A national purchasing body buys for public depots that store medical, postal and civil-protection goods. Their yards load lorries and trailers at all hours and cannot find enough night drivers. They need an autonomous counterbalanced forklift that takes pallets from the floor and sets them on a lorry's bed from beside it. A seated driver must be able to take over at any time. The tender covers 200 trucks a year.

Pallets are 1200 x 800 mm, entered from the 800 end through openings 228 wide on either side of a 145 block, and 1100 x 1100 mm. People walk in the same lanes. If power fails, the truck must stop and the load must stay up. Trucks work on sealed floors and covered yards with some rain, at 0 to 40 °C, and recharge unattended. Depot fitters service them and carry 48 V equipment.

ISO 3691-4 applies to driverless trucks, ISO 6055 to the overhead guard, ISO 2328 class 2 to the forks and ISO 24135 to the seat belt.

This is a middle-priced product, judged on cost over its life. The maker is an industrial-truck builder with cutting, forming, machining, welding, moulding and paint shops, and suppliers of castings, forgings, extrusions, rubber, hydraulics and electronics.

| Target | Value |
|---|---|
| Rated load | 1550 kg, 500 mm from the fork face |
| Top of forks | at most 60 mm lowered, at least 1350 raised |
| Sideways placing, truck standing | ±150 mm |
| Lean of lorry bed, to or from the truck | 2° |
| Speed, laden, level | at least 2 m/s |
| Lifting speed, laden | at least 0.3 m/s |
| Ramp, laden | climb and hold 10% |
| Aisle for a right-angle turn, 1200 x 800 pallet | 4200 mm |
| Width and height, forks centred and lowered | 1400 and 2400 mm |
| Service mass | 4200 kg |
| Battery | 48 V, 8 h shift |

---

**What 1550 kg half a metre out asks for**

The fork face stands 420 mm ahead of the front axle, so the load acts 920 mm ahead. It tips the truck with 1550 x 0.92 = 1430 kg m. The battery is the first counterweight: 708 kg, 1.0 m behind the axle, gives 710 kg m. The rest needs about 480 kg at 1.5 m merely to balance, and much more for a margin. So a ribbed iron casting closes the rear. More battery would also balance the load, but costs far more per kilogram.

**One steered post for the aisle**

A post on the centre line, 1530 mm behind the front axle, steers 90° each way. The truck then turns about the middle of its front axle, and the bumper's corner sweeps 1876 mm. With the pallet's 1669 mm and 200 mm to spare, the aisle is 3745 mm. A four-wheel truck that turns about a point 500 mm off centre would sweep 2050 mm. It would still fit, but it needs a linked axle where the casting should be.

Twin tyres, 114 mm wide, scrub less than one wide one. With half the empty truck on them they need about 0.6 x 18 kN x 0.03 m = 0.32 kN m. The gear motor gives 175 N m x 3.53 x 0.97 = 0.6 kN m. Two 30212 taper roller bearings carry the post.

**A mast for a lorry bed**

Single-stage rails, 2110 mm high, give 1500 mm of lift and stay below the height limit. A two-stage mast would be lower, but adds two rails and pushes the load forward.

One central cylinder lifts the carriage through two leaf chains at 2:1. With 350 kg allowed for carriage and forks, the lift needs 18.6 kN. A 63 mm bore at 160 bar gives 49.9 / 2 = 24.9 kN. At 0.36 m/s it takes 34 l/min, or 2100 rpm from the 16 cm³ pump.

The carriage's rollers are 390 mm apart and see about 13.2 kN m. At full side shift one side carries 85%, or 29 kN a roller against 60 rated. With the mast upright, the 120 x 60 x 18 channel then bends at about 103 MPa, against 345 at S355's yield. Forward lean at full lift, the flange under a roller and fatigue at the welds must still be worked out.

**Setting the pallet down true**

Two tilt cylinders lean the mast 3° forward and 5° back, against 2° asked for. They act 460 mm from the pivots. Load, mast weight and lean need about 17 kN m; the cylinders give 31.

A shifting frame slides 200 mm each way on greased acetal pads. Friction is about 0.11 x (18 + 32 + 32) = 9 kN, and the 45/25 cylinder pulls 17.6 kN. Steering the truck sideways instead would need room that a loading lane lacks. Forks are set by hand with a pin and notches, from 350 to 920 mm outside. The buyer must give the 1100 pallet's openings: if no one setting suits both, night work needs a powered fork positioner.

At full shift the backrest's screws stand 99 mm outside the bumper and could hit somebody walking past. So the shifting frame's draw-wire encoder also has a two-channel output to the safety controller, which holds the truck to 0.3 m/s while the frame is over 20 mm off centre. Within that, the screws stay 81 mm inside the bumper. A broken wire winds in and reads as off centre.

**Driving and standing on the ramp**

Each front wheel has its own motor, a 4.4:1 gear pair and a 6:1 hub. The inverters set the wheels' speed difference, so there is no differential. At 620°/s the 460 mm tyres run 2.49 m/s.

The laden truck weighs 5250 kg. A 10% ramp asks 5.1 kN, plus 1.0 kN for rolling. Rated torque gives 2 x 390 / 0.23 = 3.4 kN and peak 9.6 kN, so the climb uses short-time torque. Spring brakes of 46 N m hold 2 x 46 x 26.4 / 0.23 = 10.6 kN.

**Taking over from the seat**

The mode selector stands on the dash, left of the wheel. On the rear cabinet it would be behind the driver's back and out of reach. A driver of middle size who leans forward 30° has the shoulder 0.43 m behind the knob, 0.52 m above it and 0.09 m beside it, so 0.68 m away. An arm reaches about 0.7 m, and the lap belt leaves the back free to lean.

**Seeing people past a load**

Two safety scanners at the rear corners look round the truck, and a contact edge backs them up. A third looks forward between the mast rails, 100 mm above the floor. A low pallet would block its view, so the forks travel 250 mm up. Below that height the safety controller holds the truck to 0.3 m/s.

From 2.49 m/s on the level the brakes stop the laden truck in about 1.5 m, plus 1.2 m for half a second of reaction. The front scanner's 5.5 m field reaches 4.1 m past a 1200 mm pallet. Down a 10% ramp 10.6 + 1.0 - 5.1 = 6.5 kN brakes the truck, which needs 2.5 + 1.2 = 3.7 m, too near that limit for a wet floor. The safety controller needs a lower speed for ramps, and a safety-rated slope sensor to tell it when to apply it: the pitch sensor stands on the mast and reports only to the computer. A stop removes torque from every motor, drops the brakes in and shuts the valves. A roof lidar navigates, and a lidar on the left rail looks at the lorry's bed.

**Materials and processes at 200 a year**

- Frame, mast and carriage are cut plate and sawn bar, mostly S355, welded. Such volume does not repay press tools. The cheeks that carry the gear cases are faced and bored after welding, because heat moves them. Raw cut edges can cut a hand through the paint, so those within reach are ground to a 1 mm radius before painting. That adds grinding time to each truck. It must be noted on the plate drawings: the model shows the edges sharp.
- The counterweight is sand-cast iron. Our foundry keeps walls to 60 mm, so cored slots leave ribs. Two 25 mm pins carry it in shear, and four M20 bolts clamp it.
- Gear cases, rims, rear hubs and steer housing are sand-cast ductile iron, machined at their seats.
- Gears are 16MnCr5, hobbed, case-hardened and ground.
- Side panels, top cover and dash are vacuum-formed ABS on cheap tools. Cowls and the hood's tray have ribs or closer fits and are injection-moulded PP.
- Battery, motors, hubs, forks, hydraulics, seat and sensors are bought.

**Leads and hoses**

Motor leads pass the battery on the left, signal leads on the right, outside steel trays that protect them when the battery is lifted. Two hoses and two cables reach the carriage over pulleys on the lift ram, clamped at both ends. Under the control cabinet the leads hang in a loop for its swing.

**Building and servicing**

The frame takes steering first, then pump, tank, drives and inverters. Counterweight and battery follow, then guard, covers and hood. The mast is pinned on, and carriage, forks and automation come last.

To reach the battery, a fitter folds the seat's back, tilts the column, pulls one pin, swings the cabinet aside and opens the hood's latch. Two gas springs then hold the hood up. All six tilt pins and the sliding pads have grease nipples.

**Check against the brief**

| Target | Verdict (limit in brackets) |
|---|---|
| 1550 kg at 500 mm | to be tested: the sums above cover the cylinders, rollers and upright rails; stability goes on a tilting platform |
| Fork top | met: 50 and 1550 mm (60 and 1350) |
| Sideways placing | met: ±200 mm (±150) |
| Bed lean | met: 3° and 5° (2°) |
| Travel speed | met: 2.49 m/s (2) |
| Lifting speed | met: 0.36 m/s (0.3) |
| 10% ramp | holding met, 10.6 kN against 5.1; climbing to be tested for motor heat, once the buyer gives the ramp's length |
| Aisle | met: 3745 mm (4200) |
| Width, height | met: 1252 and 2160 mm (1400 and 2400) |
| Mass | met: 3700 kg (4200) |
| 48 V, 8 h | voltage met; 21.6 kWh allows 2.7 kW on average, to be tested |
| Pallets | 1200 x 800 met, with forks 240 inside and 440 outside (145 and 601); 1100 x 1100 to be tested once its openings are known |
| Seated driver | to be tested: seat, wheel, pedals and mode selector are there, but short drivers must lean further than 30° for the selector; if a trial fails, it must move nearer |
| Load and truck hold without power | to be tested |
| Unattended charging | to be tested |
| Rain, 0 to 40 °C | to be tested |
| Standards | to be tested |
| Cost | not costed: to be worked out before release |

Weak spots, still open:
- At full side shift the backrest's screws stand 99 mm outside the bumper, so the frame must be centred before travel. Off centre the truck only creeps, but the screws could still hit somebody walking past at 0.3 m/s. The scanners' fields must widen on that side.
- With low forks the truck only creeps. A low pallet hides people from it, so the buyer must be asked to keep them out of loading places.
- Battery access takes several steps.
- End play in the lift and side shift must be measured on the first truck.

design.py (build123d, millimetres) builds the pieces and their assembly, and ends with product, the parts list, where each made piece names the folder of its shop programs. Its other words: bodies: what moves as one, the first standing still; joins: how the copies of a body hold; joints: a tree, each at 0 in the pose drawn; stops: copies that meet at the end of a range; loops: pins that close a linkage; couples: gears, screws, belts and cables; rolls: how it runs on the floor; cables: drawn only; order: each copy with the way it comes from, and how far; show: about six seconds of the product at work; along: threaded on before the wire is fixed; slings: cloth or cord fast to two bodies; carries: the load of its use; yearly: how many are made in a year; spec: the ratings, loads, sizes and flows of such a product; drives: what moves each axis; tools: tool points with their payload. Part 1 of 7:

FILE: design.py
import math
from functools import cache

from build123d import *

# Driverless three-wheel counterbalanced forklift, 1550 kg at 500 mm.
# x to the truck's right, y toward the forks, z up; the origin is on the floor under the front axle.
# Plates and covers are drawn from that datum; turned and bought pieces stand on their own z axis.

CUT = Mode.SUBTRACT
SIDES = (1, -1)  # right, left
UP, DOWN, AHEAD, BACK, RIGHT, LEFT = (0, 0, 1), (0, 0, -1), (0, 1, 0), (0, -1, 0), (1, 0, 0), (-1, 0, 0)
STRIP_T = 4  # guards, stays and facings
CLEAR = {3: 3.4, 4: 4.5, 5: 5.5, 6: 6.6, 8: 9, 10: 11, 12: 13.5, 16: 17.5, 20: 22}  # ISO 273 clearance holes
PITCH = {3: 0.5, 4: 0.7, 5: 0.8, 6: 1, 8: 1.25, 10: 1.5, 12: 1.75, 16: 2, 20: 2.5}  # ISO 261 coarse threads


def sin(angle):
    return math.sin(math.radians(angle))


def cos(angle):
    return math.cos(math.radians(angle))


def tan(angle):
    return math.tan(math.radians(angle))


def polar(radius, angle, about=(0, 0)):
    return about[0] + radius * cos(angle), about[1] + radius * sin(angle)


def ring(radius, count, first=0, about=(0, 0)):
    return [polar(radius, first + 360 * k / count, about) for k in range(count)]


def grid(us, vs):
    return [(u, v) for u in us for v in vs]


def both(*us):
    return [s * u for s in SIDES for u in us]


def symmetric(*half):
    """The corners of an outline that is mirrored about u = 0."""
    return [*half, *[(-c[0], *c[1:]) for c in reversed(half)]]


def track(corners, closed=False):
    """Lines and tangent arcs through corners (u, v) or (u, v, radius)."""
    points, nodes = [Vector(c[0], c[1]) for c in corners], []
    for k, corner in enumerate(corners):
        here = points[k]
        if len(corner) < 3 or not corner[2]:
            nodes.append((here, None, here))
            continue
        back, on = (points[k - 1] - here).normalized(), (points[(k + 1) % len(points)] - here).normalized()
        half = back.get_angle(on) / 2
        reach = corner[2] / tan(half)
        nodes.append((here + back * reach, here + (back + on).normalized() * corner[2] * (1 / sin(half) - 1), here + on * reach))
    edges = []
    for k, (start, middle, end) in enumerate(nodes):
        if middle is not None:
            edges.append(Edge.make_three_point_arc(start, middle, end))
        following = nodes[(k + 1) % len(nodes)][0]
        if (closed or k + 1 < len(nodes)) and (following - end).length > 1e-4:
            edges.append(Edge.make_line(end, following))
    return edges


def outline(corners, on=Plane.XY):
    """A sketch from corners (u, v) or (u, v, radius), facing the way its plane does."""
    face = Face(Wire(track(corners, closed=True)))
    return on * (face if face.normal_at().Z > 0 else -face)


def oblong(u0, u1, v0, v1, radius=0):
    return [(u0, v0, radius), (u1, v0, radius), (u1, v1, radius), (u0, v1, radius)]


def inset(corners, by, closed=True):
    """The same corners moved to the left of their direction of travel: inward, if they run anticlockwise."""
    points, moved = [Vector(c[0], c[1]) for c in corners], []
    for k, corner in enumerate(corners):
        before, after = points[k] - points[k - 1], points[(k + 1) % len(points)] - points[k]
        if not closed and k in (0, len(points) - 1):
            before = after = after if k == 0 else before
        a, b = (Vector(-v.Y, v.X).normalized() for v in (before, after))
        place = points[k] + (a + b) * by / (1 + a.dot(b))
        radius = corner[2] - math.copysign(1, a.cross(b).Z) * by if len(corner) > 2 and corner[2] else 0
        moved.append((place.X, place.Y, radius))
    return moved


def folded(corners, thickness, on=Plane.XY):
    """The section of a folded sheet: corners give one face, and the metal lies to its left."""
    return outline([*corners, *reversed(inset(corners, thickness, closed=False))], on)


def band(line, width, end_radius=0):
    left, right = (inset(line, way * width / 2, closed=False) for way in (1, -1))
    return [(*c[:2], c[2] or end_radius) for c in (*right, *reversed(left))]


def block(x0, x1, y0, y1, z0, z1, radius=0, mode=Mode.ADD):
    """A box, with its upright edges rounded."""
    extrude(outline(oblong(x0, x1, y0, y1, radius), Plane.XY.offset(z0)), z1 - z0, mode=mode)


def rod(diameter, start, end, mode=Mode.ADD):
    way = Vector(end) - Vector(start)
    with Locations(Plane(start, z_dir=way).location):
        Cylinder(diameter / 2, way.length, align=(Align.CENTER, Align.CENTER, Align.MIN), mode=mode)


def holes(diameter, places, depth=None, on=Plane.XY):
    """Holes at (u, v) of a plane: through all, or that deep under the plane."""
    with Locations(*[(on * Pos(u, v)) for u, v in places]):
        Cylinder(diameter / 2, depth or 4000, align=(Align.CENTER, Align.CENTER, Align.MAX if depth else Align.CENTER), mode=CUT)


def punch(diameter, places, home, depth=4):
    """Holes for fittings, each on its own z axis."""
    with Locations(*[home.inverse() * place for place in places]):
        Cylinder(diameter / 2, 2 * depth, mode=CUT)


def window(corners, on=Plane.XY):
    extrude(outline(corners, on), 2000, both=True, mode=CUT)


def spin(profile, mode=Mode.ADD):
    """A profile of (radius, z) corners, revolved about z."""
    revolve(outline(profile, Plane.XZ), Axis.Z, mode=mode)


def facing(point, way, across=None):
    """A place whose z axis points that way."""
    across = across or (AHEAD if abs(Vector(way).normalized().X) > 0.9 else RIGHT)
    way = Vector(way).normalized()
    return Plane(point, x_dir=Vector(across) - way * way.dot(Vector(across)), z_dir=way).location


def side_plane(x):
    """Sketches of (y, z), with their thickness toward +x."""
    return Plane.YZ.offset(x)


def cross_plane(y):
    """Sketches of (x, z), with their thickness toward -y."""
    return Plane.XZ.offset(-y)


def level(z):
    return Plane.XY.offset(z)


def pair_of_plates(inner, thickness):
    """Places for a plate drawn in (y, z), right and left, with its inner face that far from the centre line."""
    return [side_plane(inner).location, side_plane(-inner - thickness).location]


# ---------------------------------------------------------------- Standard parts
CAP_HEAD = {3: (5.5, 2.5), 4: (7, 3), 5: (8.5, 4), 6: (10, 5), 8: (13, 6), 10: (16, 8), 12: (18, 10)}  # ISO 4762: head, key
BUTTON_HEAD = {4: (7.6, 2.2, 2.5), 5: (9.5, 2.75, 3), 6: (10.5, 3.3, 4), 8: (14, 4.4, 5)}  # ISO 7380: head, height, key
HEXAGON = {8: (13, 5.3, 6.8), 10: (16, 6.4, 8.4), 12: (18, 7.5, 10.8), 16: (24, 10, 14.8), 20: (30, 12.5, 18)}  # flats, ISO 4017 head, ISO 4032 nut
CIRCLIP = {16: (15.2, 1), 20: (19, 1.2), 25: (23.9, 1.2), 35: (33, 1.5)}  # DIN 471: groove, thickness
BORE_CIRCLIP = {72: (75, 2.5, 2.65, 6.4, 7.8, 9.6)}  # DIN 472: groove, thickness, the groove's width, the ring's width, height of the lugs, gap between them
TAPER_BEARING = {"30207": (35, 72, 18.25, 17, 15), "30212": (60, 110, 23.75, 22, 19)}  # ISO 355: bore, outside, width, cone, cup
NYLON_NUT = {4: (7, 3.2, 5), 6: (10, 5.2, 7), 12: (18, 10.8, 14.4)}  # ISO 10511: flats, hexagon, height
RIVET_NUT, RIVET_HEAD = {5: (7, 7.9, 11.9, 5.5, 5.6), 6: (9, 9.9, 13.9, 6.5, 7.2)}, 0.6  # hole, head, body, thread, neck; height of the head
SHOULDER_SCREW = {8: (6, 11, 13, 5.5, 4), 10: (8, 13, 16, 7, 5)}  # ISO 7379: thread, its length, head, its height, key
CAP, BUTTON, HEX = "ISO4762", "ISO7380", "ISO4017"
WASHER = (6.4, 12, 1.6)  # ISO 7089 M6, under screws that bear on plastic
HERE, FLIP, HALF_TURN = Location(), Rot(180, 0, 0), Rot(0, 0, 180)


def hexagon(flats, z0, z1, mode=Mode.ADD):
    extrude(outline(ring(flats / 2 / cos(30), 6), level(z0)), z1 - z0, mode=mode)


@cache
def make_screw(kind, d, length):
    with BuildPart() as screw:
        spin([(0, -length), (d / 2 - 0.5, -length), (d / 2, 0.5 - length), (d / 2, 0), (0, 0)])
        if kind == CAP:
            head, key = CAP_HEAD[d]
            spin([(0, 0), (head / 2, 0), (head / 2, 0.9 * d), (head / 2 - 0.1 * d, d), (0, d)])
            hexagon(key, 0.45 * d, d, CUT)
        elif kind == BUTTON:
            head, high, key = BUTTON_HEAD[d]
            spin([(0, 0), (head / 2, 0), (head / 2, 0.3 * high), (0.36 * head, high, 0.3 * d), (0, high)])
            hexagon(key, 0.35 * high, high, CUT)
        else:
            hexagon(HEXAGON[d][0], 0, HEXAGON[d][1])
    return screw.part


@cache
def make_nut(d):
    with BuildPart() as nut:
        hexagon(HEXAGON[d][0], 0, HEXAGON[d][2])
        holes(d, [(0, 0)])
    return nut.part


@cache
def make_nylon_nut(d):
    flats, low, high = NYLON_NUT[d]
    with BuildPart() as nut:
        hexagon(flats, 0, low)
        spin([(0, low), (0.47 * flats, low), (0.4 * flats, high), (0, high)])
        holes(d, [(0, 0)])
    return nut.part


@cache
def make_rivet_nut(d):
    """As sold; once set, its neck is folded to a collar behind the wall."""
    hole, head, body, threaded, neck = RIVET_NUT[d]
    with BuildPart() as nut:
        spin([(d / 2, -body), (hole / 2 - 0.4, -body), (hole / 2, 0.4 - body), (hole / 2, 0), (head / 2, 0), (head / 2, RIVET_HEAD), (neck / 2, RIVET_HEAD), (neck / 2, threaded - body), (d / 2, threaded - body)])
    return nut.part


@cache
def make_ring(bore, outside, width):
    """Washers, spacers and wrapped bushes."""
    with BuildPart() as plain:
        spin(oblong(bore / 2, outside / 2, 0, width))
    return plain.part


@cache
def make_circlip(shaft):
    groove, thick = CIRCLIP[shaft]
    with BuildPart() as clip:
        spin(oblong(groove / 2, groove / 2 + 0.12 * shaft, 0, thick))
        block(groove / 2 + 0.5, groove / 2 + 0.19 * shaft, -0.2 * shaft, 0.2 * shaft, 0, thick, 1)
        window(oblong(0, shaft, -0.8, 0.8))
        holes(2, [(groove / 2 + 0.11 * shaft, v) for v in both(0.11 * shaft)])
    return clip.part


def make_bore_circlip(bore):
    groove, thick, _, wide, lugs, gap = BORE_CIRCLIP[bore]
    with BuildPart() as clip:
        spin(oblong(0, groove / 2, 0, thick))
        holes(groove - 1.6 * wide, [(0.2 * wide, 0)])  # it thins toward its lugs
        block(groove / 2 - lugs, groove / 2 - 2, -gap / 2 - 6, gap / 2 + 6, 0, thick, 1)
        window(oblong(0, bore, -gap / 2, gap / 2))
        holes(3, [(groove / 2 - lugs + 3, v) for v in both(gap / 2 + 3)])
    return clip.part


GREASE_NIPPLE_D = 6  # thread, major diameter
GREASE_NIPPLE_DEEP = 5.5  # length of the thread
GREASE_NIPPLE_AF = 7  # hexagon, across flats
GREASE_NIPPLE_BODY = 3  # height of the hexagon
GREASE_NIPPLE_ANGLE = 0  # the head's lean from the thread's axis
GREASE_NIPPLE_Z = 3  # height at which the head's axis leaves the thread's
GREASE_NIPPLE_OUT = 0  # along the head's axis to its foot
GREASE_NIPPLE_HEAD = 6.5  # diameter of the head's bead, which the coupler grips


def make_grease_nipple_nipple():
    lean = math.radians(GREASE_NIPPLE_ANGLE)
    along = (math.sin(lean), 0, math.cos(lean))
    with BuildPart() as nipple:
        Cylinder(GREASE_NIPPLE_D / 2, GREASE_NIPPLE_DEEP, align=(Align.CENTER, Align.CENTER, Align.MAX))
        chamfer(nipple.edges().group_by(Axis.Z)[0], 0.6)
        with BuildSketch():
            RegularPolygon(GREASE_NIPPLE_AF / 2, 6, major_radius=False, rotation=30)  # a flat faces +x
        extrude(amount=GREASE_NIPPLE_BODY)
        with BuildSketch(Plane(origin=(0, 0, GREASE_NIPPLE_Z), x_dir=(along[2], 0, -along[0]), z_dir=(0, -1, 0))):  # half the head
            f = GREASE_NIPPLE_OUT
            Polygon((0, 0), (3, 0), (3, f), (2.45, f + 1.4), (2.45, f + 2.8), (GREASE_NIPPLE_HEAD / 2, f + 3.8), (GREASE_NIPPLE_HEAD / 2, f + 4.9), (1.6, f + 7.5), (0, f + 7.5), align=None)
        revolve(axis=Axis((0, 0, GREASE_NIPPLE_Z), along))
        with Locations(Plane(origin=(0, 0, GREASE_NIPPLE_Z), x_dir=(along[2], 0, -along[0]), z_dir=along).offset(GREASE_NIPPLE_OUT + 7.5)):
            Cylinder(1, 1, mode=Mode.SUBTRACT)
            with Locations((0, 0, -0.9)):
                Sphere(0.9)  # the ball that closes it
        with Locations((0, 0, -GREASE_NIPPLE_DEEP)):
            Cylinder(1.25, GREASE_NIPPLE_DEEP + GREASE_NIPPLE_Z, align=(Align.CENTER, Align.CENTER, Align.MIN), mode=Mode.SUBTRACT)
    return nipple.part


def grease_way(places, depth, home=HERE):
    """The M6 thread of a nipple, with its tap drill run on that deep."""
    with Locations(*[home.inverse() * place for place in places]):
        for diameter, deep in ((6, 10), (5, depth)):
            Cylinder(diameter / 2, deep, align=(Align.CENTER, Align.CENTER, Align.MAX), mode=CUT)


@cache
def make_shoulder_screw(d, length):
    """ISO 7379, with the end of its shoulder on z = 0."""
    size, threaded, head, high, key = SHOULDER_SCREW[d]
    with BuildPart() as screw:
        spin([(0, -threaded), (size / 2 - 0.7, -threaded), (size / 2, 0.7 - threaded), (size / 2, 0), (d / 2, 0), (d / 2, length), (head / 2, length), (head / 2, length + high, 0.6), (0, length + high)])
        hexagon(key, length + 0.4 * high, length + high, CUT)
    return screw.part


@cache
def make_key(width, height, length, rounded=True):
    """DIN 6885 A, or B with square ends, lying along z with its underside on x = 0."""
    with BuildPart() as key:
        extrude(outline(oblong(-width / 2, width / 2, -length / 2, length / 2, rounded * width / 2), side_plane(0)), height)
    return key.part


def key_seat(width, length, z, floor, rounded=True):
    extrude(outline(oblong(-width / 2, width / 2, z - length / 2, z + length / 2, rounded * width / 2), side_plane(floor)), 20, mode=CUT)


@cache
def make_lock_nut(d, outside, width):
    """DIN 981 bearing lock nut."""
    with BuildPart() as nut:
        spin([(d / 2, 0), (outside / 2, 0), (outside / 2, width - 2), (outside / 2 - 3, width), (d / 2, width)])
        with PolarLocations(outside / 2, 4):
            Box(5, 6, 3 * width, mode=CUT)
    return nut.part


@cache
def make_seal(shaft, outside, width):
    """DIN 3760 A, open toward +z."""
    with BuildPart() as seal:
        lip, case = shaft / 2, outside / 2
        spin([(lip + 1.5, 0), (case, 0), (case, width), (case - 2, width), (case - 2, 2), (lip + 3.5, 2), (lip + 3.5, width - 2), (lip, width - 2), (lip, width - 3.5), (lip + 1.5, 2)])
    return seal.part


def raceway(name, z):
    bore, outside, *_ = TAPER_BEARING[name]
    return outside / 2 - 0.37 * (outside - bore) / 2 + z * tan(15)


@cache
def make_bearing_cup(name):
    """The outer ring, with its back on z = 0."""
    _, outside, _, _, cup = TAPER_BEARING[name]
    with BuildPart() as outer:
        spin([(raceway(name, 0), 0), (outside / 2, 0, 1.5), (outside / 2, cup), (raceway(name, cup), cup)])
    return outer.part


@cache
def make_bearing_cone(name):
    """The inner ring, and the ring that its rollers sweep; its back lies at the bearing's full width."""
    bore, outside, width, cone, cup = TAPER_BEARING[name]
    roller, low, high = 0.22 * (outside - bore), width - cone + 3, width - 4.5
    small, large = (raceway(name, z) - 0.04 for z in (low, high))
    with BuildPart() as inner:
        spin([(bore / 2, width - cone), (small - roller + 0.6, width - cone), (small - roller + 0.6, low), (small, low), (large, high),
              (large - 0.6 * roller, high + 1), (large - 0.6 * roller, width), (bore / 2, width, 1.5)])
    return inner.part


def way_of(place, sign=1):
    return tuple(round(sign * c, 5) + 0 for c in Plane(place).z_dir)


class Screws:
    """One set of like screws. Each seat lies under a head, with its z axis pointing out of the work. Those without a lock nut go in with thread locker."""
    sets = []

    def __init__(self, name, kind, d, length, seats):
        self.name, self.kind, self.d, self.length, self.seats = name, kind, d, length, list(seats)
        self.names = [f"{name}-{k + 1}" for k in range(len(self.seats))]
        Screws.sets.append(self)

    def cut(self, diameter, depth, home, above=0):
        with Locations(*[home.inverse() * seat * Pos(0, 0, above) for seat in self.seats]):
            Cylinder(diameter / 2, depth + above, align=(Align.CENTER, Align.CENTER, Align.MAX), mode=CUT)

    def tapped(self, home=HERE):
        """Their threads in the piece that stands at home."""
        self.cut(self.d, self.length + 5 * PITCH[self.d], home)

    def cleared(self, home=HERE):
        self.cut(CLEAR[self.d], self.length + 2, home, above=0.5)

    def copies(self):
        return [seat * make_screw(self.kind, self.d, self.length) for seat in self.seats]

    def nuts(self, grip):
        return [seat * Pos(0, 0, -grip) * FLIP * make_nylon_nut(self.d) for seat in self.seats]

    def threads(self, home, grip, which=slice(None), depth=None):
        """The tapped holes of the bought unit that stands at home, beginning that far under the heads."""
        end = grip + depth if depth else self.length + 5 * PITCH[self.d]
        point = lambda seat, z: tuple((home.inverse() * seat * Pos(0, 0, -z)).position)
        return [{"male": False, "d": self.d, "pitch": PITCH[self.d], "from": point(seat, grip), "to": point(seat, end)} for seat in self.seats[which]]

    def steps(self, which=slice(None), travel=0, then=None):
        """Steps of the order: those that point the same way go in together. then: their way out of a recess."""
        ways = {}
        for name, seat in zip(self.names[which], self.seats[which]):
            ways.setdefault(way_of(seat), []).append(name)
        travel = travel or self.length + 5
        return [{"put": names, **({"path": [[travel * c for c in way], then]} if then else {"from": way, "travel": travel})} for way, names in ways.items()]


def seats(places, points, z=0, under=False):
    """Screw seats at (u, v) and height z of one place or several; under: the heads hang below."""
    places = places if isinstance(places, list) else [places]
    return [place * Pos(u, v, z) * Rot(180 * under, 0, 0) for place in places for u, v in points]


CLEAT_W, CLEAT_BORE = 30, (11, 6)  # length along the leads; counterbores: diameter, depth


class Cleats:
    """Like split blocks, each drawn shut on its hoses or leads by two screws. A way is (across, above the base, diameter) and runs along y."""
    sets = []

    def __init__(self, name, height, screw, ways, places, reach=20):
        self.name, self.height, self.ways, self.places = name, height, ways, places
        self.ends = [(min(u for u, *_ in ways) - reach, 0), (max(u for u, *_ in ways) + reach, 0)]
        self.screws = Screws(f"{name} screw", CAP, 6, screw, seats(places, self.ends, height - CLEAT_BORE[1]))
        Cleats.sets.append(self)

    def way(self, copy, k, along=0):
        """A point on the centre line of way k."""
        across, above, _ = self.ways[k]
        return (self.places[copy] * Pos(across, along, above)).position

    def copies(self):
        return at(self.places, make_cleat(self))

    def steps(self, first=0, count=None, travel=20, then=None):
        """Steps of the order. then: their way out of a bay."""
        copies = range(first, first + (count or len(self.places)))
        way_in = lambda way: {"path": [[travel * c for c in way], then]} if then else {"from": way, "travel": travel}
        return [*[{"put": [f"{self.name}-{k + 1}"], **way_in(way_of(self.places[k]))} for k in copies], *self.screws.steps(slice(2 * copies[0], 2 * copies[-1] + 2), travel if then else 0, then)]


def make_cleat(cleats):
    (first, _), (last, _) = cleats.ends
    with BuildPart() as cleat:
        block(first - 9, last + 9, -CLEAT_W / 2, CLEAT_W / 2, 0, cleats.height, 3)
        for split in {above for _, above, _ in cleats.ways}:  # where its layers part
            for side in SIDES:
                block(first - 9, last + 9, side * (CLEAT_W / 2 - 1), side * CLEAT_W, split - 0.4, split + 0.4, mode=CUT)
        for across, above, d in cleats.ways:
            holes(d, [(across, above)], on=Plane.XZ)
        holes(CLEAR[6], cleats.ends)
        holes(CLEAT_BORE[0], cleats.ends, CLEAT_BORE[1], level(cleats.height))
    return cleat.part


BACKLASH = 0.15


def spur_gear(module, teeth, bore, key, z0, z1):
    """20 degree involute teeth, one of them on +x, round a bore with a DIN 6885 keyway (width, reach from the axis)."""
    pitch = module * teeth / 2
    base, tip, root = pitch * cos(20), pitch + module, pitch - 1.25 * module
    involute = lambda r: math.degrees(math.tan(a := math.acos(min(base / r, 1))) - a)
    half = lambda r: math.degrees((math.pi * module - BACKLASH) / 4 / pitch) + involute(pitch) - involute(r)
    start = max(base, root + 0.3 * module)
    corner = (math.pi * module + BACKLASH) / 4 - 1.25 * module * tan(20)  # half the hob's tip, which shapes the root
    trochoid = lambda r: 180 / teeth - math.degrees((corner - math.sqrt(r * r - root * root)) / pitch + math.acos(root / r))
    flank = [*[(r, trochoid(r)) for r in (root, 0.7 * root + 0.3 * start)], *[(r, half(r)) for r in (start, (start + tip) / 2, tip)]]
    edges = []
    for k in range(teeth):
        rise, fall = ([polar(r, 360 * k / teeth + way * a) for r, a in flank] for way in (-1, 1))
        edges += [Edge.make_three_point_arc(*rise[:3]), Edge.make_three_point_arc(*rise[2:]), Edge.make_line(rise[4], fall[4]), Edge.make_three_point_arc(*fall[:1:-1]),
                  Edge.make_three_point_arc(*fall[2::-1]), Edge.make_line(fall[0], polar(root, 360 * (k + 1) / teeth - flank[0][1]))]
    extrude(level(z0) * Face(Wire(edges)), z1 - z0, UP)
    holes(bore, [(0, 0)])
    window(oblong(0, key[1], -key[0] / 2, key[0] / 2))


def tube_along(corners, deep, wide, wall, corner):
    """A rectangular tube bent in the XY plane: deep in that plane, wide along z."""
    path = Wire(track(corners))
    start = Plane(path @ 0, x_dir=UP, z_dir=path % 0)
    sweep(outline(oblong(-wide / 2, wide / 2, -deep / 2, deep / 2, corner), start), path)
    sweep(outline(oblong(wall - wide / 2, wide / 2 - wall, wall - deep / 2, deep / 2 - wall, corner - wall), start), path, mode=CUT)


def make_bar(width, height, length, wall=0):
    """A sawn length of flat bar, or of rectangular tube, along z."""
    with BuildPart() as bar:
        block(-width / 2, width / 2, -height / 2, height / 2, 0, length, 2 * wall)
        if wall:
            window(oblong(wall - width / 2, width / 2 - wall, wall - height / 2, height / 2 - wall, wall))
    return bar.part


def across(half, y, z):
    """The place of a bar that lies across the truck, with its width along y."""
    return facing((-half, y, z), RIGHT)


def at(places, piece, shift=HERE):
    """Copies of a piece at those places."""
    return [place * shift * piece for place in places]


# ---------------------------------------------------------------- Counterweight
BODY_HALF = 540  # half the width over frame and counterweight
SHOULDER_HALF = 524  # half the width above the waist
SEAM = -1357  # where the counterweight meets the frame
WHEELBASE = 1530
WEIGHT_LOW, WEIGHT_TOP, WEIGHT_REAR = 128, 964, -1712
WEIGHT_SWEEP, WEIGHT_CORNER, WEIGHT_DRAFT = 1230, 150, 1.2  # radii in plan; draft toward the rear
WAIST_AT_SEAM, WAIST_SLOPE = 638, 11
GROOVE_LOW, GROOVE_TIP, GROOVE_DEPTH = 488, -1432, 24
WINDOW_LOW, WINDOW_TOP = 756, 868
BAY_FLOOR, BAY_HALF, BAY_REAR = 650, 482, -1614  # the controller bay under the top cover
ARCH_TOP = 398
FOOT_X, FOOT_W, FOOT_LOW, FOOT_REAR = 332, 60, 108, -1614  # a skid on each side of the arch
TOW_PIN_Y, TOW_PIN_D, TOW_PIN_LENGTH = -1672, 25, 192
REAR_BULKHEAD_T = 50
WEIGHT_BOLTS = Screws("Weight bolt", HEX, 20, 90, [facing((x, SEAM + REAR_BULKHEAD_T, z), AHEAD) for x, z in grid(both(444), (315, 505))])
WEIGHT_PINS, WEIGHT_PIN_D, WEIGHT_PIN_REACH = [facing((x, SEAM, 440), BACK) for x in both(372)], 25, 45  # they carry the weight in shear, and the bolts only clamp it
LIFTING_HOLES, LIFTING_THREAD = [facing((s * 530, -1450, 500), (s, 0, 0)) for s in SIDES], (16, 34)  # for swivel hoist rings: thread, depth
BADGE_HALF, BADGE_ZS, BADGE_DEPTH = 270, (590, 690), 2
CORE_PRINT = 60
SLOT_X, SLOT_W, SLOT_PITCH, SLOT_FLOORS = 480, 20, 72, (172, 172, 172, 335)  # cored slots between the ribs


def weight_plan(half, rear, z, corner=WEIGHT_CORNER, front=SEAM, lean=0):
    """The counterweight seen from above: straight flanks with draft, round corners and a swept back."""
    centre, x = (0, rear + WEIGHT_SWEEP), half - corner - 2
    angle = math.degrees(math.asin(x / (WEIGHT_SWEEP - corner)))
    hub = polar(WEIGHT_SWEEP - corner, angle - 90, centre)
    flank, nose, back = (polar(corner, a, hub) for a in (-WEIGHT_DRAFT, (angle - 90) / 2, angle - 90))
    start = (flank[0] + (front - flank[1]) * tan(WEIGHT_DRAFT), front)
    left = lambda p: (-p[0], p[1])
    edges = [Edge.make_line(left(start), left(flank)), Edge.make_three_point_arc(left(flank), left(nose), left(back)),
             Edge.make_three_point_arc(left(back), (0, rear), back), Edge.make_three_point_arc(back, nose, flank),
             Edge.make_line(flank, start), Edge.make_line(start, left(start))]
    return Pos(0, SEAM, z) * Rot(lean, 0, 0) * Pos(0, -SEAM, 0) * Face(Wire(edges))


def waist_height(y):
    return WAIST_AT_SEAM + (SEAM - y) * tan(WAIST_SLOPE)


def rim_of(part, index):
    """The edges of the lowest (0) or highest (-1) face, but for the one at the seam."""
    return [e for e in part.faces().sort_by(Axis.Z)[index].edges() if e.center().Y < SEAM - 1]


@cache
def weight_skin():
    """The outside of the casting: skirt, groove, waist band, shoulder and skids."""
    with BuildPart() as groove:
        rise = lambda y: GROOVE_LOW + 20 + (GROOVE_TIP - y) * tan(13)
        extrude(outline([(GROOVE_TIP, GROOVE_LOW, 5), (GROOVE_TIP, rise(GROOVE_TIP), 5), (-1750, rise(-1750)), (-1750, GROOVE_LOW - 8)], side_plane(0)), 600, both=True)
        extrude(weight_plan(BODY_HALF - GROOVE_DEPTH / 2, WEIGHT_REAR + GROOVE_DEPTH, GROOVE_LOW - 20), 150, mode=CUT)
    with BuildPart() as shoulder:
        loft([weight_plan(SHOULDER_HALF + 2, -1690, 620), weight_plan(SHOULDER_HALF, -1660, WEIGHT_TOP, lean=WEIGHT_DRAFT)], ruled=True)
        fillet(rim_of(shoulder, -1), 22)
    with BuildPart() as skin:
        loft([weight_plan(BODY_HALF, -1650, WEIGHT_LOW, lean=-WEIGHT_DRAFT), weight_plan(BODY_HALF, WEIGHT_REAR, GROOVE_LOW + 6), weight_plan(BODY_HALF, WEIGHT_REAR, 730)], ruled=True)
        fillet(rim_of(skin, 0), 36)
        window([(SEAM + 10, waist_height(SEAM + 10)), (-1750, waist_height(-1750)), (-1750, 800), (SEAM + 10, 800)], side_plane(0))
        add(groove.part, mode=CUT)
        for x in both(FOOT_X):
            drafted(oblong(x - FOOT_W / 2, x + FOOT_W / 2, FOOT_LOW, WEIGHT_LOW + 42, 8), SEAM, FOOT_REAR)
        add(shoulder.part)
    return skin.part


def drafted(corners, y0, y1, mode=Mode.ADD):
    """A block along y that narrows toward the rear, as the pattern's draft does."""
    loft([outline(corners, cross_plane(y0)), outline(inset(corners, (y0 - y1) * tan(WEIGHT_DRAFT)), cross_plane(y1))], ruled=True, mode=mode)


@cache
def weight_rooms():
    """What the main core leaves free: wheel arch, steering room, controller bay, tow pocket, windows and slots."""
    front = SEAM + CORE_PRINT
    with BuildPart() as slots:  # the foundry casts no wall over 60
        for k, low in enumerate(SLOT_FLOORS):
            for x in both(SLOT_X - k * SLOT_PITCH):
                extrude(outline(oblong(x - SLOT_W / 2, x + SLOT_W / 2, low, BAY_FLOOR + 20, 8), cross_plane(front)), 420)
        loft([weight_plan(SLOT_X + SLOT_W, rear, z, 110, front) for rear, z in ((-1612, 165), (-1664, GROOVE_LOW - 20), (-1664, BAY_FLOOR))], ruled=True, mode=Mode.INTERSECT)
    with BuildPart() as rooms:
        extrude(outline(symmetric((292, 60), (268, 220, 200), (228, 335, 200), (152, ARCH_TOP, 30)), cross_plane(front)), 480)
        block(-190, 190, -1652, front, ARCH_TOP - 30, BAY_FLOOR + 10, 50)
        loft([weight_plan(BAY_HALF, -1654, BAY_FLOOR, 90, front), weight_plan(BAY_HALF, BAY_REAR + 8, WEIGHT_TOP + CORE_PRINT, 90, front)], ruled=True)
        extrude(outline(oblong(-75, 75, GROOVE_LOW + 2, GROOVE_LOW + 74, 10), cross_plane(-1620)), 160)
        middle = symmetric((88, WINDOW_LOW, 14), (100, WINDOW_TOP, 14))
        outer = [(128, WINDOW_LOW, 14), (305, WINDOW_LOW, 22), (360, WINDOW_TOP, 12), (142, WINDOW_TOP, 14)]
        for corners in (middle, outer, [(-u, v, r) for u, v, r in outer]):
            extrude(outline(corners, cross_plane(-1520)), 260)
        add(slots.part)
    return rooms.part


@cache
def weight_casting():
    with BuildPart() as field:  # the sunk field round the windows
        extrude(outline(symmetric((318, WINDOW_LOW - 14, 28), (385, WINDOW_TOP + 12, 16)), cross_plane(-1550)), 200)
        loft([weight_plan(SHOULDER_HALF, -1683, 620), weight_plan(SHOULDER_HALF, -1653, WEIGHT_TOP)], ruled=True, mode=CUT)
    with BuildPart() as badge:  # the sunk field on the waist band
        extrude(outline(oblong(-BADGE_HALF, BADGE_HALF, *BADGE_ZS, 12), cross_plane(-1650)), 100)
        extrude(weight_plan(BODY_HALF, WEIGHT_REAR + BADGE_DEPTH, GROOVE_LOW), 300, mode=CUT)
    with BuildPart() as casting:
        add(weight_skin())
        add(field.part, mode=CUT)
        add(badge.part, mode=CUT)
        add(weight_rooms(), mode=CUT)
    return casting.part


def make_counterweight():
    with BuildPart() as weight:
        add(weight_casting())
        WEIGHT_BOLTS.tapped()
        punch(WEIGHT_PIN_D, WEIGHT_PINS, HERE, WEIGHT_PIN_REACH + 8)
        punch(LIFTING_THREAD[0], LIFTING_HOLES, HERE, LIFTING_THREAD[1])
        rod(TOW_PIN_D, (0, TOW_PIN_Y, ARCH_TOP - 1), (0, TOW_PIN_Y, ARCH_TOP + TOW_PIN_LENGTH + 4), CUT)
    return weight.part


def pin_profile(d, length, lead=1):
    return [(0, 0), (d / 2 - lead, 0), (d / 2, lead), (d / 2, length - lead), (d / 2 - lead, length), (0, length)]


def turned(profile):
    with BuildPart() as piece:
        spin(profile)
    return piece.part


@cache
def make_dowel(d, length):
    """ISO 2338."""
    return turned(pin_profile(d, length, 0.6))


TOW_PIN = pin_profile(TOW_PIN_D + 0.06, TOW_PIN_LENGTH)


def make_tow_pin():
    return turned(TOW_PIN)


WEIGHT_PIN = [(0, -REAR_BULKHEAD_T), (WEIGHT_PIN_D / 2 - 1, -REAR_BULKHEAD_T), (WEIGHT_PIN_D / 2 + 0.03, 1 - REAR_BULKHEAD_T), (WEIGHT_PIN_D / 2 + 0.03, -1), (WEIGHT_PIN_D / 2 - 0.2, 0),
              (WEIGHT_PIN_D / 2 - 0.2, WEIGHT_PIN_REACH - 12), (WEIGHT_PIN_D / 2 - 4, WEIGHT_PIN_REACH), (0, WEIGHT_PIN_REACH)]


def make_weight_pin():
    return turned(WEIGHT_PIN)


# ---------------------------------------------------------------- Traction: motor, spur stage, planetary hub, wheel
TYRE_D, TYRE_W, RIM_W = 460, 200, 165  # 200/50-10 on a 6.50-10 rim
TYRE_GAP = 10  # between its wall and the gear case
AXLE_Z = TYRE_D / 2
CHEEK_IN, CHEEK_T = 345, 20
CHEEK_OUT = CHEEK_IN + CHEEK_T
LAND_T, LAND_REAR, LAND_TOP, LAND_R = 18, -185, 376, 31.5  # the gear case's land, faced once the frame is welded: the cheek's thickness there, its edges and their corner
LAND_X = CHEEK_IN + LAND_T
JIG_HOLES, JIG_HOLE = [(-410, 175), (-410, 415), (-240, 150), (40, 440)], 9  # they pin a cheek in the welding jig, and hold it for facing
DRIVE_MODULE, DRIVE_PINION_TEETH, DRIVE_GEAR_TEETH, HUB_RATIO = 2.5, 20, 88, 6
DRIVE_CENTRES = DRIVE_MODULE * (DRIVE_PINION_TEETH + DRIVE_GEAR_TEETH) / 2
MOTOR_RISE = 27  # the motor lies behind the axle, this far above level
MOTOR_Y, MOTOR_Z = -DRIVE_CENTRES * cos(MOTOR_RISE), AXLE_Z + DRIVE_CENTRES * sin(MOTOR_RISE)
MOTOR_PILOT, MOTOR_LENGTH = 60, 225
CASE_R, CASE_LOBE, CASE_T, CASE_BOSS_R, CASE_BOSS_T, CASE_DRAFT = 142, 58, 40, 103, 55, 2
CASE_POCKET_R, CASE_POCKET_LOBE, CASE_POCKET_DEPTH, HUB_PILOT = 117, 34, 31, 100
CASE_BORE = (18, 11)  # counterbores: diameter, depth
GEAR_WIDTH = 22
HUB_FACE, DISC_T, RIM_D, WHEEL_PILOT = 165, 15, 254, 70
# Each unit's z axis points outward from the cheek's land; its x axis points to the motor.
DRIVES = [facing((s * LAND_X, 0, AXLE_Z), (s, 0, 0), (0, -cos(MOTOR_RISE), sin(MOTOR_RISE))) for s in SIDES]
MOTORS = [unit * Pos(DRIVE_CENTRES, 0, 0) for unit in DRIVES]
ROTORS = [motor * Rot(0, 0, 180 / DRIVE_PINION_TEETH) for motor in MOTORS]  # a gap faces the gear's tooth
MOTOR_HOLES, HUB_HOLES, WHEEL_HOLES, JACKING_HOLES = ring(100, 4, 45), ring(88, 6, 30), ring(62, 6, 10), ring(62, 3, 40)
CASE_HOLES = [*[polar(r, way * a) for way in SIDES for r, a in ((131, 42), (129, 98), (129, 154))], *[polar(46, a, (DRIVE_CENTRES, 0)) for a in both(50)]]
CASE_DOWELS, CASE_DOWEL = [polar(129, a) for a in both(126)], (12, 40)  # they set the gears' centres and take the wheel's load in shear
OIL_PORTS, OIL_THREAD = [(0, 123), (0, 200), (12, 332)], (16, 1.5)  # drain, level and breather in each cheek, as (y, z)
OIL_PLUGS, BREATHERS = ([facing((s * CHEEK_IN, *port), (-s, 0, 0)) for s in SIDES for port in ports] for ports in (OIL_PORTS[:2], OIL_PORTS[2:]))
MOTOR_SCREWS = Screws("Motor screw", CAP, 10, 25, seats(MOTORS, MOTOR_HOLES, -LAND_T - 12, under=True))
CASE_SCREWS = Screws("Case screw", CAP, 10, 45, seats(DRIVES, CASE_HOLES, CASE_T - CASE_BORE[1]))
HUB_SCREWS = Screws("Hub screw", CAP, 10, 30, seats(DRIVES, HUB_HOLES, CASE_BOSS_T + 14))
WHEEL_BOLTS = Screws("Wheel bolt", HEX, 12, 30, seats(DRIVES, WHEEL_HOLES, HUB_FACE + DISC_T))
PINION_BORE, PINION_KEY = 25, (8, 15.8)
GEAR_BORE, GEAR_KEY = 35, (10, 20.8)


def pear(big, small, z):
    """Two circles, on the axle and on the motor, joined by their tangents."""
    angle = math.degrees(math.acos((big - small) / DRIVE_CENTRES))
    a, b, c, d = polar(big, angle), polar(big, -angle), polar(small, -angle, (DRIVE_CENTRES, 0)), polar(small, angle, (DRIVE_CENTRES, 0))
    return level(z) * Face(Wire([Edge.make_three_point_arc(a, (-big, 0), b), Edge.make_line(b, c), Edge.make_three_point_arc(c, (DRIVE_CENTRES + small, 0), d), Edge.make_line(d, a)]))


def gear_case_casting(stock=0):
    """The case as it leaves the sand, with stock on its joint face and boss."""
    taper = tan(CASE_DRAFT)
    with BuildPart() as casting:
        loft([pear(CASE_R - z * taper, CASE_LOBE - z * taper, z) for z in (-stock, CASE_T)], ruled=True)
        spin([(0, CASE_T), (CASE_BOSS_R, CASE_T), (CASE_BOSS_R - (CASE_BOSS_T + stock - CASE_T) * taper, CASE_BOSS_T + stock), (0, CASE_BOSS_T + stock)])
        loft([pear(CASE_POCKET_R - z * taper, CASE_POCKET_LOBE - z * taper, z) for z in (-stock - 1, CASE_POCKET_DEPTH)], ruled=True, mode=CUT)
    return casting.part


def make_gear_case():  # shut with flange sealant, and filled to the level plug with gear oil
    with BuildPart() as case:
        add(gear_case_casting())
        holes(HUB_PILOT, [(0, 0)])
        holes(CLEAR[10], CASE_HOLES)
        holes(CASE_BORE[0], CASE_HOLES, CASE_BORE[1], level(CASE_T))
        holes(10, HUB_HOLES)
        holes(CASE_DOWEL[0], CASE_DOWELS)
    return case.part


def make_oil_plug(height):
    """DIN 908 with its sealing ring; the breather is a taller one."""
    with BuildPart() as plug:
        spin([(0, -12), (OIL_THREAD[0] / 2 - 1, -12), (OIL_THREAD[0] / 2, -11), (OIL_THREAD[0] / 2, 0), (10.5, 0), (10.5, height, 1), (0, height)])
        hexagon(8, height - 7, height, CUT)
    return plug.part


def make_drive_gear():
    with BuildPart() as gear:
        spur_gear(DRIVE_MODULE, DRIVE_GEAR_TEETH, GEAR_BORE, GEAR_KEY, 0, GEAR_WIDTH)
    return gear.part


def make_drive_pinion():
    with BuildPart() as pinion:
        spur_gear(DRIVE_MODULE, DRIVE_PINION_TEETH, PINION_BORE, PINION_KEY, 0, GEAR_WIDTH)
    return pinion.part


GEAR_Z, PINION_Z = 5, 4  # their inner faces


def make_drive_motor_stator():
    face, end = -LAND_T, -LAND_T - MOTOR_LENGTH
    with BuildPart() as stator:
        ribs = [(r, face - 30 - 16 * k - dz) for k in range(11) for r, dz in ((80, 0), (86, 0), (86, 8), (80, 8))]
        spin([(15.05, face + 8), (MOTOR_PILOT / 2 - 1, face + 8), (MOTOR_PILOT / 2 - 0.02, face + 7), (MOTOR_PILOT / 2 - 0.02, face), (80, face), *ribs, (80, end), (12.55, end),
              (12.55, end + 25), (50.5, end + 25), (50.5, face - 25), (15.05, face - 25)])
        block(-82, 82, -82, 82, face - 12, face, 12)
        rod(30.1, (0, 0, face - 13), (0, 0, face + 1), CUT)
        block(70, 112, -35, 35, face - 150, face - 70, 5)  # terminal box
        holes(CLEAR[10], MOTOR_HOLES)
    return stator.part


def make_drive_motor_rotor():
    face, end, clip = -LAND_T, -LAND_T - MOTOR_LENGTH, PINION_Z + GEAR_WIDTH
    with BuildPart() as rotor:
        spin([(0, end - 78), (6, end - 78), (6, end - 50), (12.5, end - 50), (12.5, end + 25.2), (50, end + 25.2), (50, face - 25.2), (15, face - 25.2), (15, PINION_Z), (12.49, PINION_Z),
              (12.49, clip), (11.95, clip), (11.95, clip + 1.3), (12.49, clip + 1.3), (12.49, clip + 3.5), (0, clip + 3.5)])
        key_seat(8, 20, PINION_Z + GEAR_WIDTH / 2, 8.5)
    return rotor.part


def make_drive_brake():
    end = -LAND_T - MOTOR_LENGTH
    with BuildPart() as brake:
        spin([(58.5, end), (74, end), (74, end - 55), (14, end - 55), (14, end - 10.3), (58.5, end - 10.3)])
    return brake.part


def make_drive_brake_disc():
    end = -LAND_T - MOTOR_LENGTH
    return turned(oblong(12.5, 57, end - 10.15, end - 0.15))


def make_drive_encoder():
    end = -LAND_T - MOTOR_LENGTH - 55
    return turned([(6.1, end), (29, end), (29, end - 32, 3), (0, end - 32), (0, end - 25), (6.1, end - 25)])


def make_hub_housing():
    z = CASE_BOSS_T
    with BuildPart() as housing:
        spin([(22.55, z - 20), (HUB_PILOT / 2 - 1, z - 20), (HUB_PILOT / 2 - 0.02, z - 19), (HUB_PILOT / 2 - 0.02, z), (100, z), (100, z + 14), (75, z + 14), (75, HUB_FACE - 20),
              (55.05, HUB_FACE - 20), (55.05, z + 25), (22.55, z + 25)])
        holes(CLEAR[10], HUB_HOLES)
    return housing.part


def make_hub_input():
    with BuildPart() as shaft:
        shoulder = GEAR_Z + GEAR_WIDTH
        spin([(0, 1), (17.49, 1), (17.49, GEAR_Z - 1.6), (16.5, GEAR_Z - 1.6), (16.5, GEAR_Z), (17.49, GEAR_Z), (17.49, shoulder), (22.5, shoulder), (22.5, CASE_BOSS_T + 25.2),
              (30, CASE_BOSS_T + 25.2), (30, CASE_BOSS_T + 45), (0, CASE_BOSS_T + 45)])
        key_seat(GEAR_KEY[0], GEAR_WIDTH, GEAR_Z + GEAR_WIDTH / 2, 12.5, rounded=False)
    return shaft.part


def make_hub_output():
    z = CASE_BOSS_T
    with BuildPart() as flange:
        spin([(0, z + 45.3), (30.3, z + 45.3), (30.3, z + 25.2), (55, z + 25.2), (55, HUB_FACE - 19.5), (78, HUB_FACE - 19.5), (78, HUB_FACE), (WHEEL_PILOT / 2 - 0.05, HUB_FACE),
              (WHEEL_PILOT / 2 - 0.05, HUB_FACE + 32, 4), (0, HUB_FACE + 32)])
        holes(12, WHEEL_HOLES, 19, level(HUB_FACE))
    return flange.part


TYRE_MID = CASE_T + TYRE_GAP + TYRE_W / 2
RIM_IN, RIM_FLANGE = TYRE_MID - RIM_W / 2, TYRE_MID + RIM_W / 2
RIM_OUT = RIM_FLANGE + 14
RIM = [(108, RIM_IN), (RIM_D / 2 - 2, RIM_IN), (RIM_D / 2, RIM_IN + 2), (RIM_D / 2, RIM_FLANGE), (152, RIM_FLANGE), (152, RIM_OUT - 2), (150, RIM_OUT), (140, RIM_OUT), (138, RIM_OUT - 4),
       (126, RIM_OUT - 4), (124, RIM_OUT - 8), (112, RIM_OUT - 8), (108, RIM_OUT - 12), (104, HUB_FACE + DISC_T + 6), (98, HUB_FACE + DISC_T), (WHEEL_PILOT / 2, HUB_FACE + DISC_T),
       (WHEEL_PILOT / 2, HUB_FACE + 1), (WHEEL_PILOT / 2 + 1, HUB_FACE), (102, HUB_FACE), (108, HUB_FACE - 6)]
GUTTER, GUTTER_R = (RIM_IN + 8, RIM_IN + 22), 120  # the tyre's nose snaps in here and locks it against the flange


def make_front_rim():
    with BuildPart() as rim:
        spin(RIM)
        spin(oblong(GUTTER_R, RIM_D, *GUTTER), CUT)
        holes(CLEAR[12], WHEEL_HOLES)
        holes(10, JACKING_HOLES)
    return rim.part


TREAD_LUGS, TYRE_BORE = 24, RIM_D - 6  # the tyre is stretched over its rim
TYRE_WALL = [(TYRE_BORE / 2, RIM_W / 2, 0), (154, RIM_W / 2, 0), (158, TYRE_W / 2, 8), (AXLE_Z - 36, TYRE_W / 2, 60), (AXLE_Z - 14, TYRE_W / 2 - 5, 0), (AXLE_Z, TYRE_W / 2 - 15, 10)]  # from its middle, alike on both sides


def make_front_tyre():
    inner, outer = ([(r, TYRE_MID + way * half, radius) for r, half, radius in TYRE_WALL] for way in (-1, 1))
    with BuildPart() as tyre:
        spin([*inner, *reversed(outer), (TYRE_BORE / 2, GUTTER[1]), (GUTTER_R + 1, GUTTER[0] + 6), (GUTTER_R + 1, GUTTER[0]), (TYRE_BORE / 2, GUTTER[0])])
        with Locations(*[Rot(0, 0, 360 * (k + row / 2) / TREAD_LUGS) * Pos(AXLE_Z, 0, z) * Rot(lean, 0, 0) for row, (z, lean) in enumerate(((TYRE_MID - 62, 16), (TYRE_MID + 62, -16))) for k in range(TREAD_LUGS)]):
            Box(26, 12, 100, mode=CUT)
    return tyre.part


# ---------------------------------------------------------------- Steering: post, bearings, gears, twin wheels
REAR_TYRE_D, REAR_TYRE_W, REAR_TYRE_IN, REAR_HUB_D = 380, 114, 32, 270  # 15 x 4.5
REAR_AXLE_Z = REAR_TYRE_D / 2
STEER = Pos(0, -WHEELBASE, 0)
STEER_MODULE, STEER_PINION_TEETH, STEER_GEAR_TEETH, STEER_BOX_RATIO = 3, 17, 60, 57
STEER_CENTRES = STEER_MODULE * (STEER_PINION_TEETH + STEER_GEAR_TEETH) / 2
STEER_MOTOR_BEARING = 48  # from +x, a whole number of teeth
STEER_MOTOR = STEER * Rot(0, 0, STEER_MOTOR_BEARING) * Pos(STEER_CENTRES, 0, 0)
STEER_PLATE_Z, STEER_PLATE_T, HOUSING_D = 425, 25, 150
POST_COLLAR, POST_BLADE, POST_SHOULDER = 385, 44, 412

POST_SEAT, SPINDLE_SEAT, HOUSING_SEAT, HUB_SEAT = 29.99, 17.492, 54.975, 35.98  # radii of the bearing seats: the cones slide on g6, so that their nuts can set them; the cups are pressed into P7
LOWER_CUP, UPPER_CUP = POST_SHOULDER + TAPER_BEARING["30212"][2], 566
STEER_GEAR_Z = UPPER_CUP + TAPER_BEARING["30212"][2]
STEER_GEAR_WIDTH, STEER_GEAR_BORE, STEER_GEAR_KEY = 50, 50, (14, 28.8)
STEER_NUT_Z = STEER_GEAR_Z + STEER_GEAR_WIDTH
DECK_Z, DECK_T, MOTOR_PLATE_T = 665, 15, 12
DECK_TOP = DECK_Z + DECK_T
MOTOR_PLATE_TOP = DECK_TOP + MOTOR_PLATE_T
POST_TOP, MAGNET_THREAD, MAGNET_HEAD, MAGNET_GAP = MOTOR_PLATE_TOP + 14, (8, 10), 8.5, 1.5  # a magnet in the post's end turns under the angle sensor
AXLE_SEAT, AXLE_SHOULDER, OUTER_CUP = 45, 42, 98
INNER_CUP = AXLE_SHOULDER + TAPER_BEARING["30207"][2]
AXLE_NUT_Z = OUTER_CUP + TAPER_BEARING["30207"][2]
REAR_HUB_FACE = 130
REAR_WHEELS = [facing((0, -WHEELBASE, REAR_AXLE_Z), (s, 0, 0)) for s in SIDES]
HOUSING_HOLES, CAP_HOLES, STEER_MOTOR_HOLES, SENSOR_HOLES = ring(93, 6), ring(78, 6), ring(66, 4, 45), ring(32, 2, 135)
HOUSING_SCREWS = Screws("Housing screw", CAP, 12, 40, seats(STEER, HOUSING_HOLES, STEER_PLATE_Z - 20, under=True))
CAP_SCREWS = Screws("Hub cap screw", HEX, 8, 16, seats(REAR_WHEELS, CAP_HOLES, REAR_HUB_FACE + 5))
MOTOR_PLATE_SCREWS = Screws("Motor plate screw", CAP, 10, 25, seats(HERE, grid((-122, 162), (-1535, -1395)), MOTOR_PLATE_TOP))
MOTOR_PLATE_DOWELS, MOTOR_PLATE_DOWEL = grid((-122, 162), (-1465,)), (10, 24)  # they set the gears' centres and hold the pinion's reaction
STEER_MOTOR_SCREWS = Screws("Steer motor screw", CAP, 8, 20, seats(STEER_MOTOR, STEER_MOTOR_HOLES, MOTOR_PLATE_TOP + 10))
SENSOR_SCREWS = Screws("Steer sensor screw", CAP, 4, 12, seats(STEER, SENSOR_HOLES, MOTOR_PLATE_TOP + 4))

STEER_HOUSING = [(56, 395), (72, 395), (74, 397), (74, STEER_PLATE_Z - 20), (110, STEER_PLATE_Z - 20), (110, STEER_PLATE_Z), (HOUSING_D / 2 - 0.04, STEER_PLATE_Z),
                 (HOUSING_D / 2 - 0.04, STEER_PLATE_Z + 28), (72, STEER_PLATE_Z + 34), (72, 585), (70, 587), (56, 587), (HOUSING_SEAT, 586), (HOUSING_SEAT, UPPER_CUP), (48, UPPER_CUP), (48, LOWER_CUP), (HOUSING_SEAT, LOWER_CUP), (HOUSING_SEAT, 396)]
STEER_POST = [(0, 135), (42, 135), (45, 138), (45, POST_SHOULDER - 2), (44, POST_SHOULDER), (POST_SEAT, POST_SHOULDER), (POST_SEAT, POST_SHOULDER + 24), (29, POST_SHOULDER + 28), (29, UPPER_CUP - 4), (POST_SEAT, UPPER_CUP),
              (POST_SEAT, STEER_GEAR_Z - 3), (29, STEER_GEAR_Z - 2), (24.99, STEER_GEAR_Z - 2), (24.99, STEER_NUT_Z - 3), (22.5, STEER_NUT_Z - 3), (22.5, STEER_NUT_Z + 14), (21, STEER_NUT_Z + 15.5),
              (10, STEER_NUT_Z + 15.5), (10, POST_TOP - 1), (9, POST_TOP), (0, POST_TOP)]
POST_KEY_Z, STEER_KEY_LENGTH, POST_KEY_FLOOR = STEER_GEAR_Z + 23, 45, 19.5
HALF_AXLE = [(AXLE_SEAT / 2 + 0.04, AXLE_SHOULDER - 1), (AXLE_SEAT / 2 - 0.5, AXLE_SHOULDER), (SPINDLE_SEAT, AXLE_SHOULDER), (SPINDLE_SEAT, AXLE_NUT_Z - 5), (16.8, AXLE_NUT_Z - 4), (15, AXLE_NUT_Z - 4), (15, 126), (13.5, 127.5), (0, 127.5)]
REAR_AXLE = [*[(r, -z) for r, z in reversed(HALF_AXLE)], *HALF_AXLE]
HUB_OUT = REAR_TYRE_IN + REAR_TYRE_W
REAR_HUB = [(37, REAR_TYRE_IN), (REAR_HUB_D / 2 - 2, REAR_TYRE_IN), (REAR_HUB_D / 2, REAR_TYRE_IN + 2), (REAR_HUB_D / 2, HUB_OUT - 2), (REAR_HUB_D / 2 - 2, HUB_OUT), (122, HUB_OUT), (110, REAR_HUB_FACE),
            (37, REAR_HUB_FACE), (HUB_SEAT, REAR_HUB_FACE - 1), (HUB_SEAT, OUTER_CUP), (30, OUTER_CUP), (30, INNER_CUP), (HUB_SEAT, INNER_CUP), (HUB_SEAT, REAR_TYRE_IN + 1)]
REAR_HUB_POCKET = [(56, REAR_TYRE_IN - 8), (118, REAR_TYRE_IN - 8), (113, 108, 8), (61, 108, 8)]
HUB_CAP = [(28, REAR_HUB_FACE), (92, REAR_HUB_FACE), (92, REAR_HUB_FACE + 4), (91, REAR_HUB_FACE + 5), (35, REAR_HUB_FACE + 5), (33, REAR_HUB_FACE + 17), (29, REAR_HUB_FACE + 21), (0, REAR_HUB_FACE + 21),
           (0, REAR_HUB_FACE + 14), (28, REAR_HUB_FACE + 14)]


def make_steer_housing():
    with BuildPart() as housing:
        spin(STEER_HOUSING)
        holes(CLEAR[12], HOUSING_HOLES)
    return housing.part


def make_steer_post():
    with BuildPart() as post:
        spin(STEER_POST)
        for side in SIDES:
            window(oblong(side * POST_BLADE / 2, side * 60, 100, POST_COLLAR), Plane.XZ)
        holes(AXLE_SEAT, [(0, REAR_AXLE_Z)], on=Plane.YZ)
        key_seat(STEER_GEAR_KEY[0], STEER_KEY_LENGTH, POST_KEY_Z, POST_KEY_FLOOR)
        holes(MAGNET_THREAD[0], [(0, 0)], MAGNET_THREAD[1] + 5 * PITCH[MAGNET_THREAD[0]], level(POST_TOP))
    return post.part


def make_rear_axle():
    return turned(REAR_AXLE)


def make_rear_hub():
    with BuildPart() as hub:
        spin(REAR_HUB)
        spin(REAR_HUB_POCKET, CUT)
        holes(CAP_SCREWS.d, CAP_HOLES, 18, level(REAR_HUB_FACE))
    return hub.part


def make_hub_cap():
    with BuildPart() as cap:
        spin(HUB_CAP)
        holes(CLEAR[CAP_SCREWS.d], CAP_HOLES)
    return cap.part


BAND_T = 5


def make_tyre_band():
    return make_ring(REAR_HUB_D - 0.09, REAR_HUB_D + 2 * BAND_T, REAR_TYRE_W)  # as sold, the band is 0.5 under the hub's size


def make_rear_tyre():
    bore, tread = REAR_HUB_D / 2 + BAND_T, REAR_AXLE_Z
    return turned([(bore, REAR_TYRE_IN), (tread - 26, REAR_TYRE_IN, 20), (tread, REAR_TYRE_IN + 10, 8), (tread, HUB_OUT - 10, 8), (tread - 26, HUB_OUT, 20), (bore, HUB_OUT)])


def make_steer_gear():
    with BuildPart() as gear:
        spur_gear(STEER_MODULE, STEER_GEAR_TEETH, STEER_GEAR_BORE, STEER_GEAR_KEY, 0, STEER_GEAR_WIDTH)
    return gear.part


def make_steer_pinion():
    with BuildPart() as pinion:
        spur_gear(STEER_MODULE, STEER_PINION_TEETH, PINION_BORE, PINION_KEY, 0, STEER_GEAR_WIDTH)
    return pinion.part


STEER_PINION_Z, STEER_PILOT = STEER_GEAR_Z + 2, 70
GEAR_GUARD_Y, GEAR_GUARD_HALF = -1641, 105
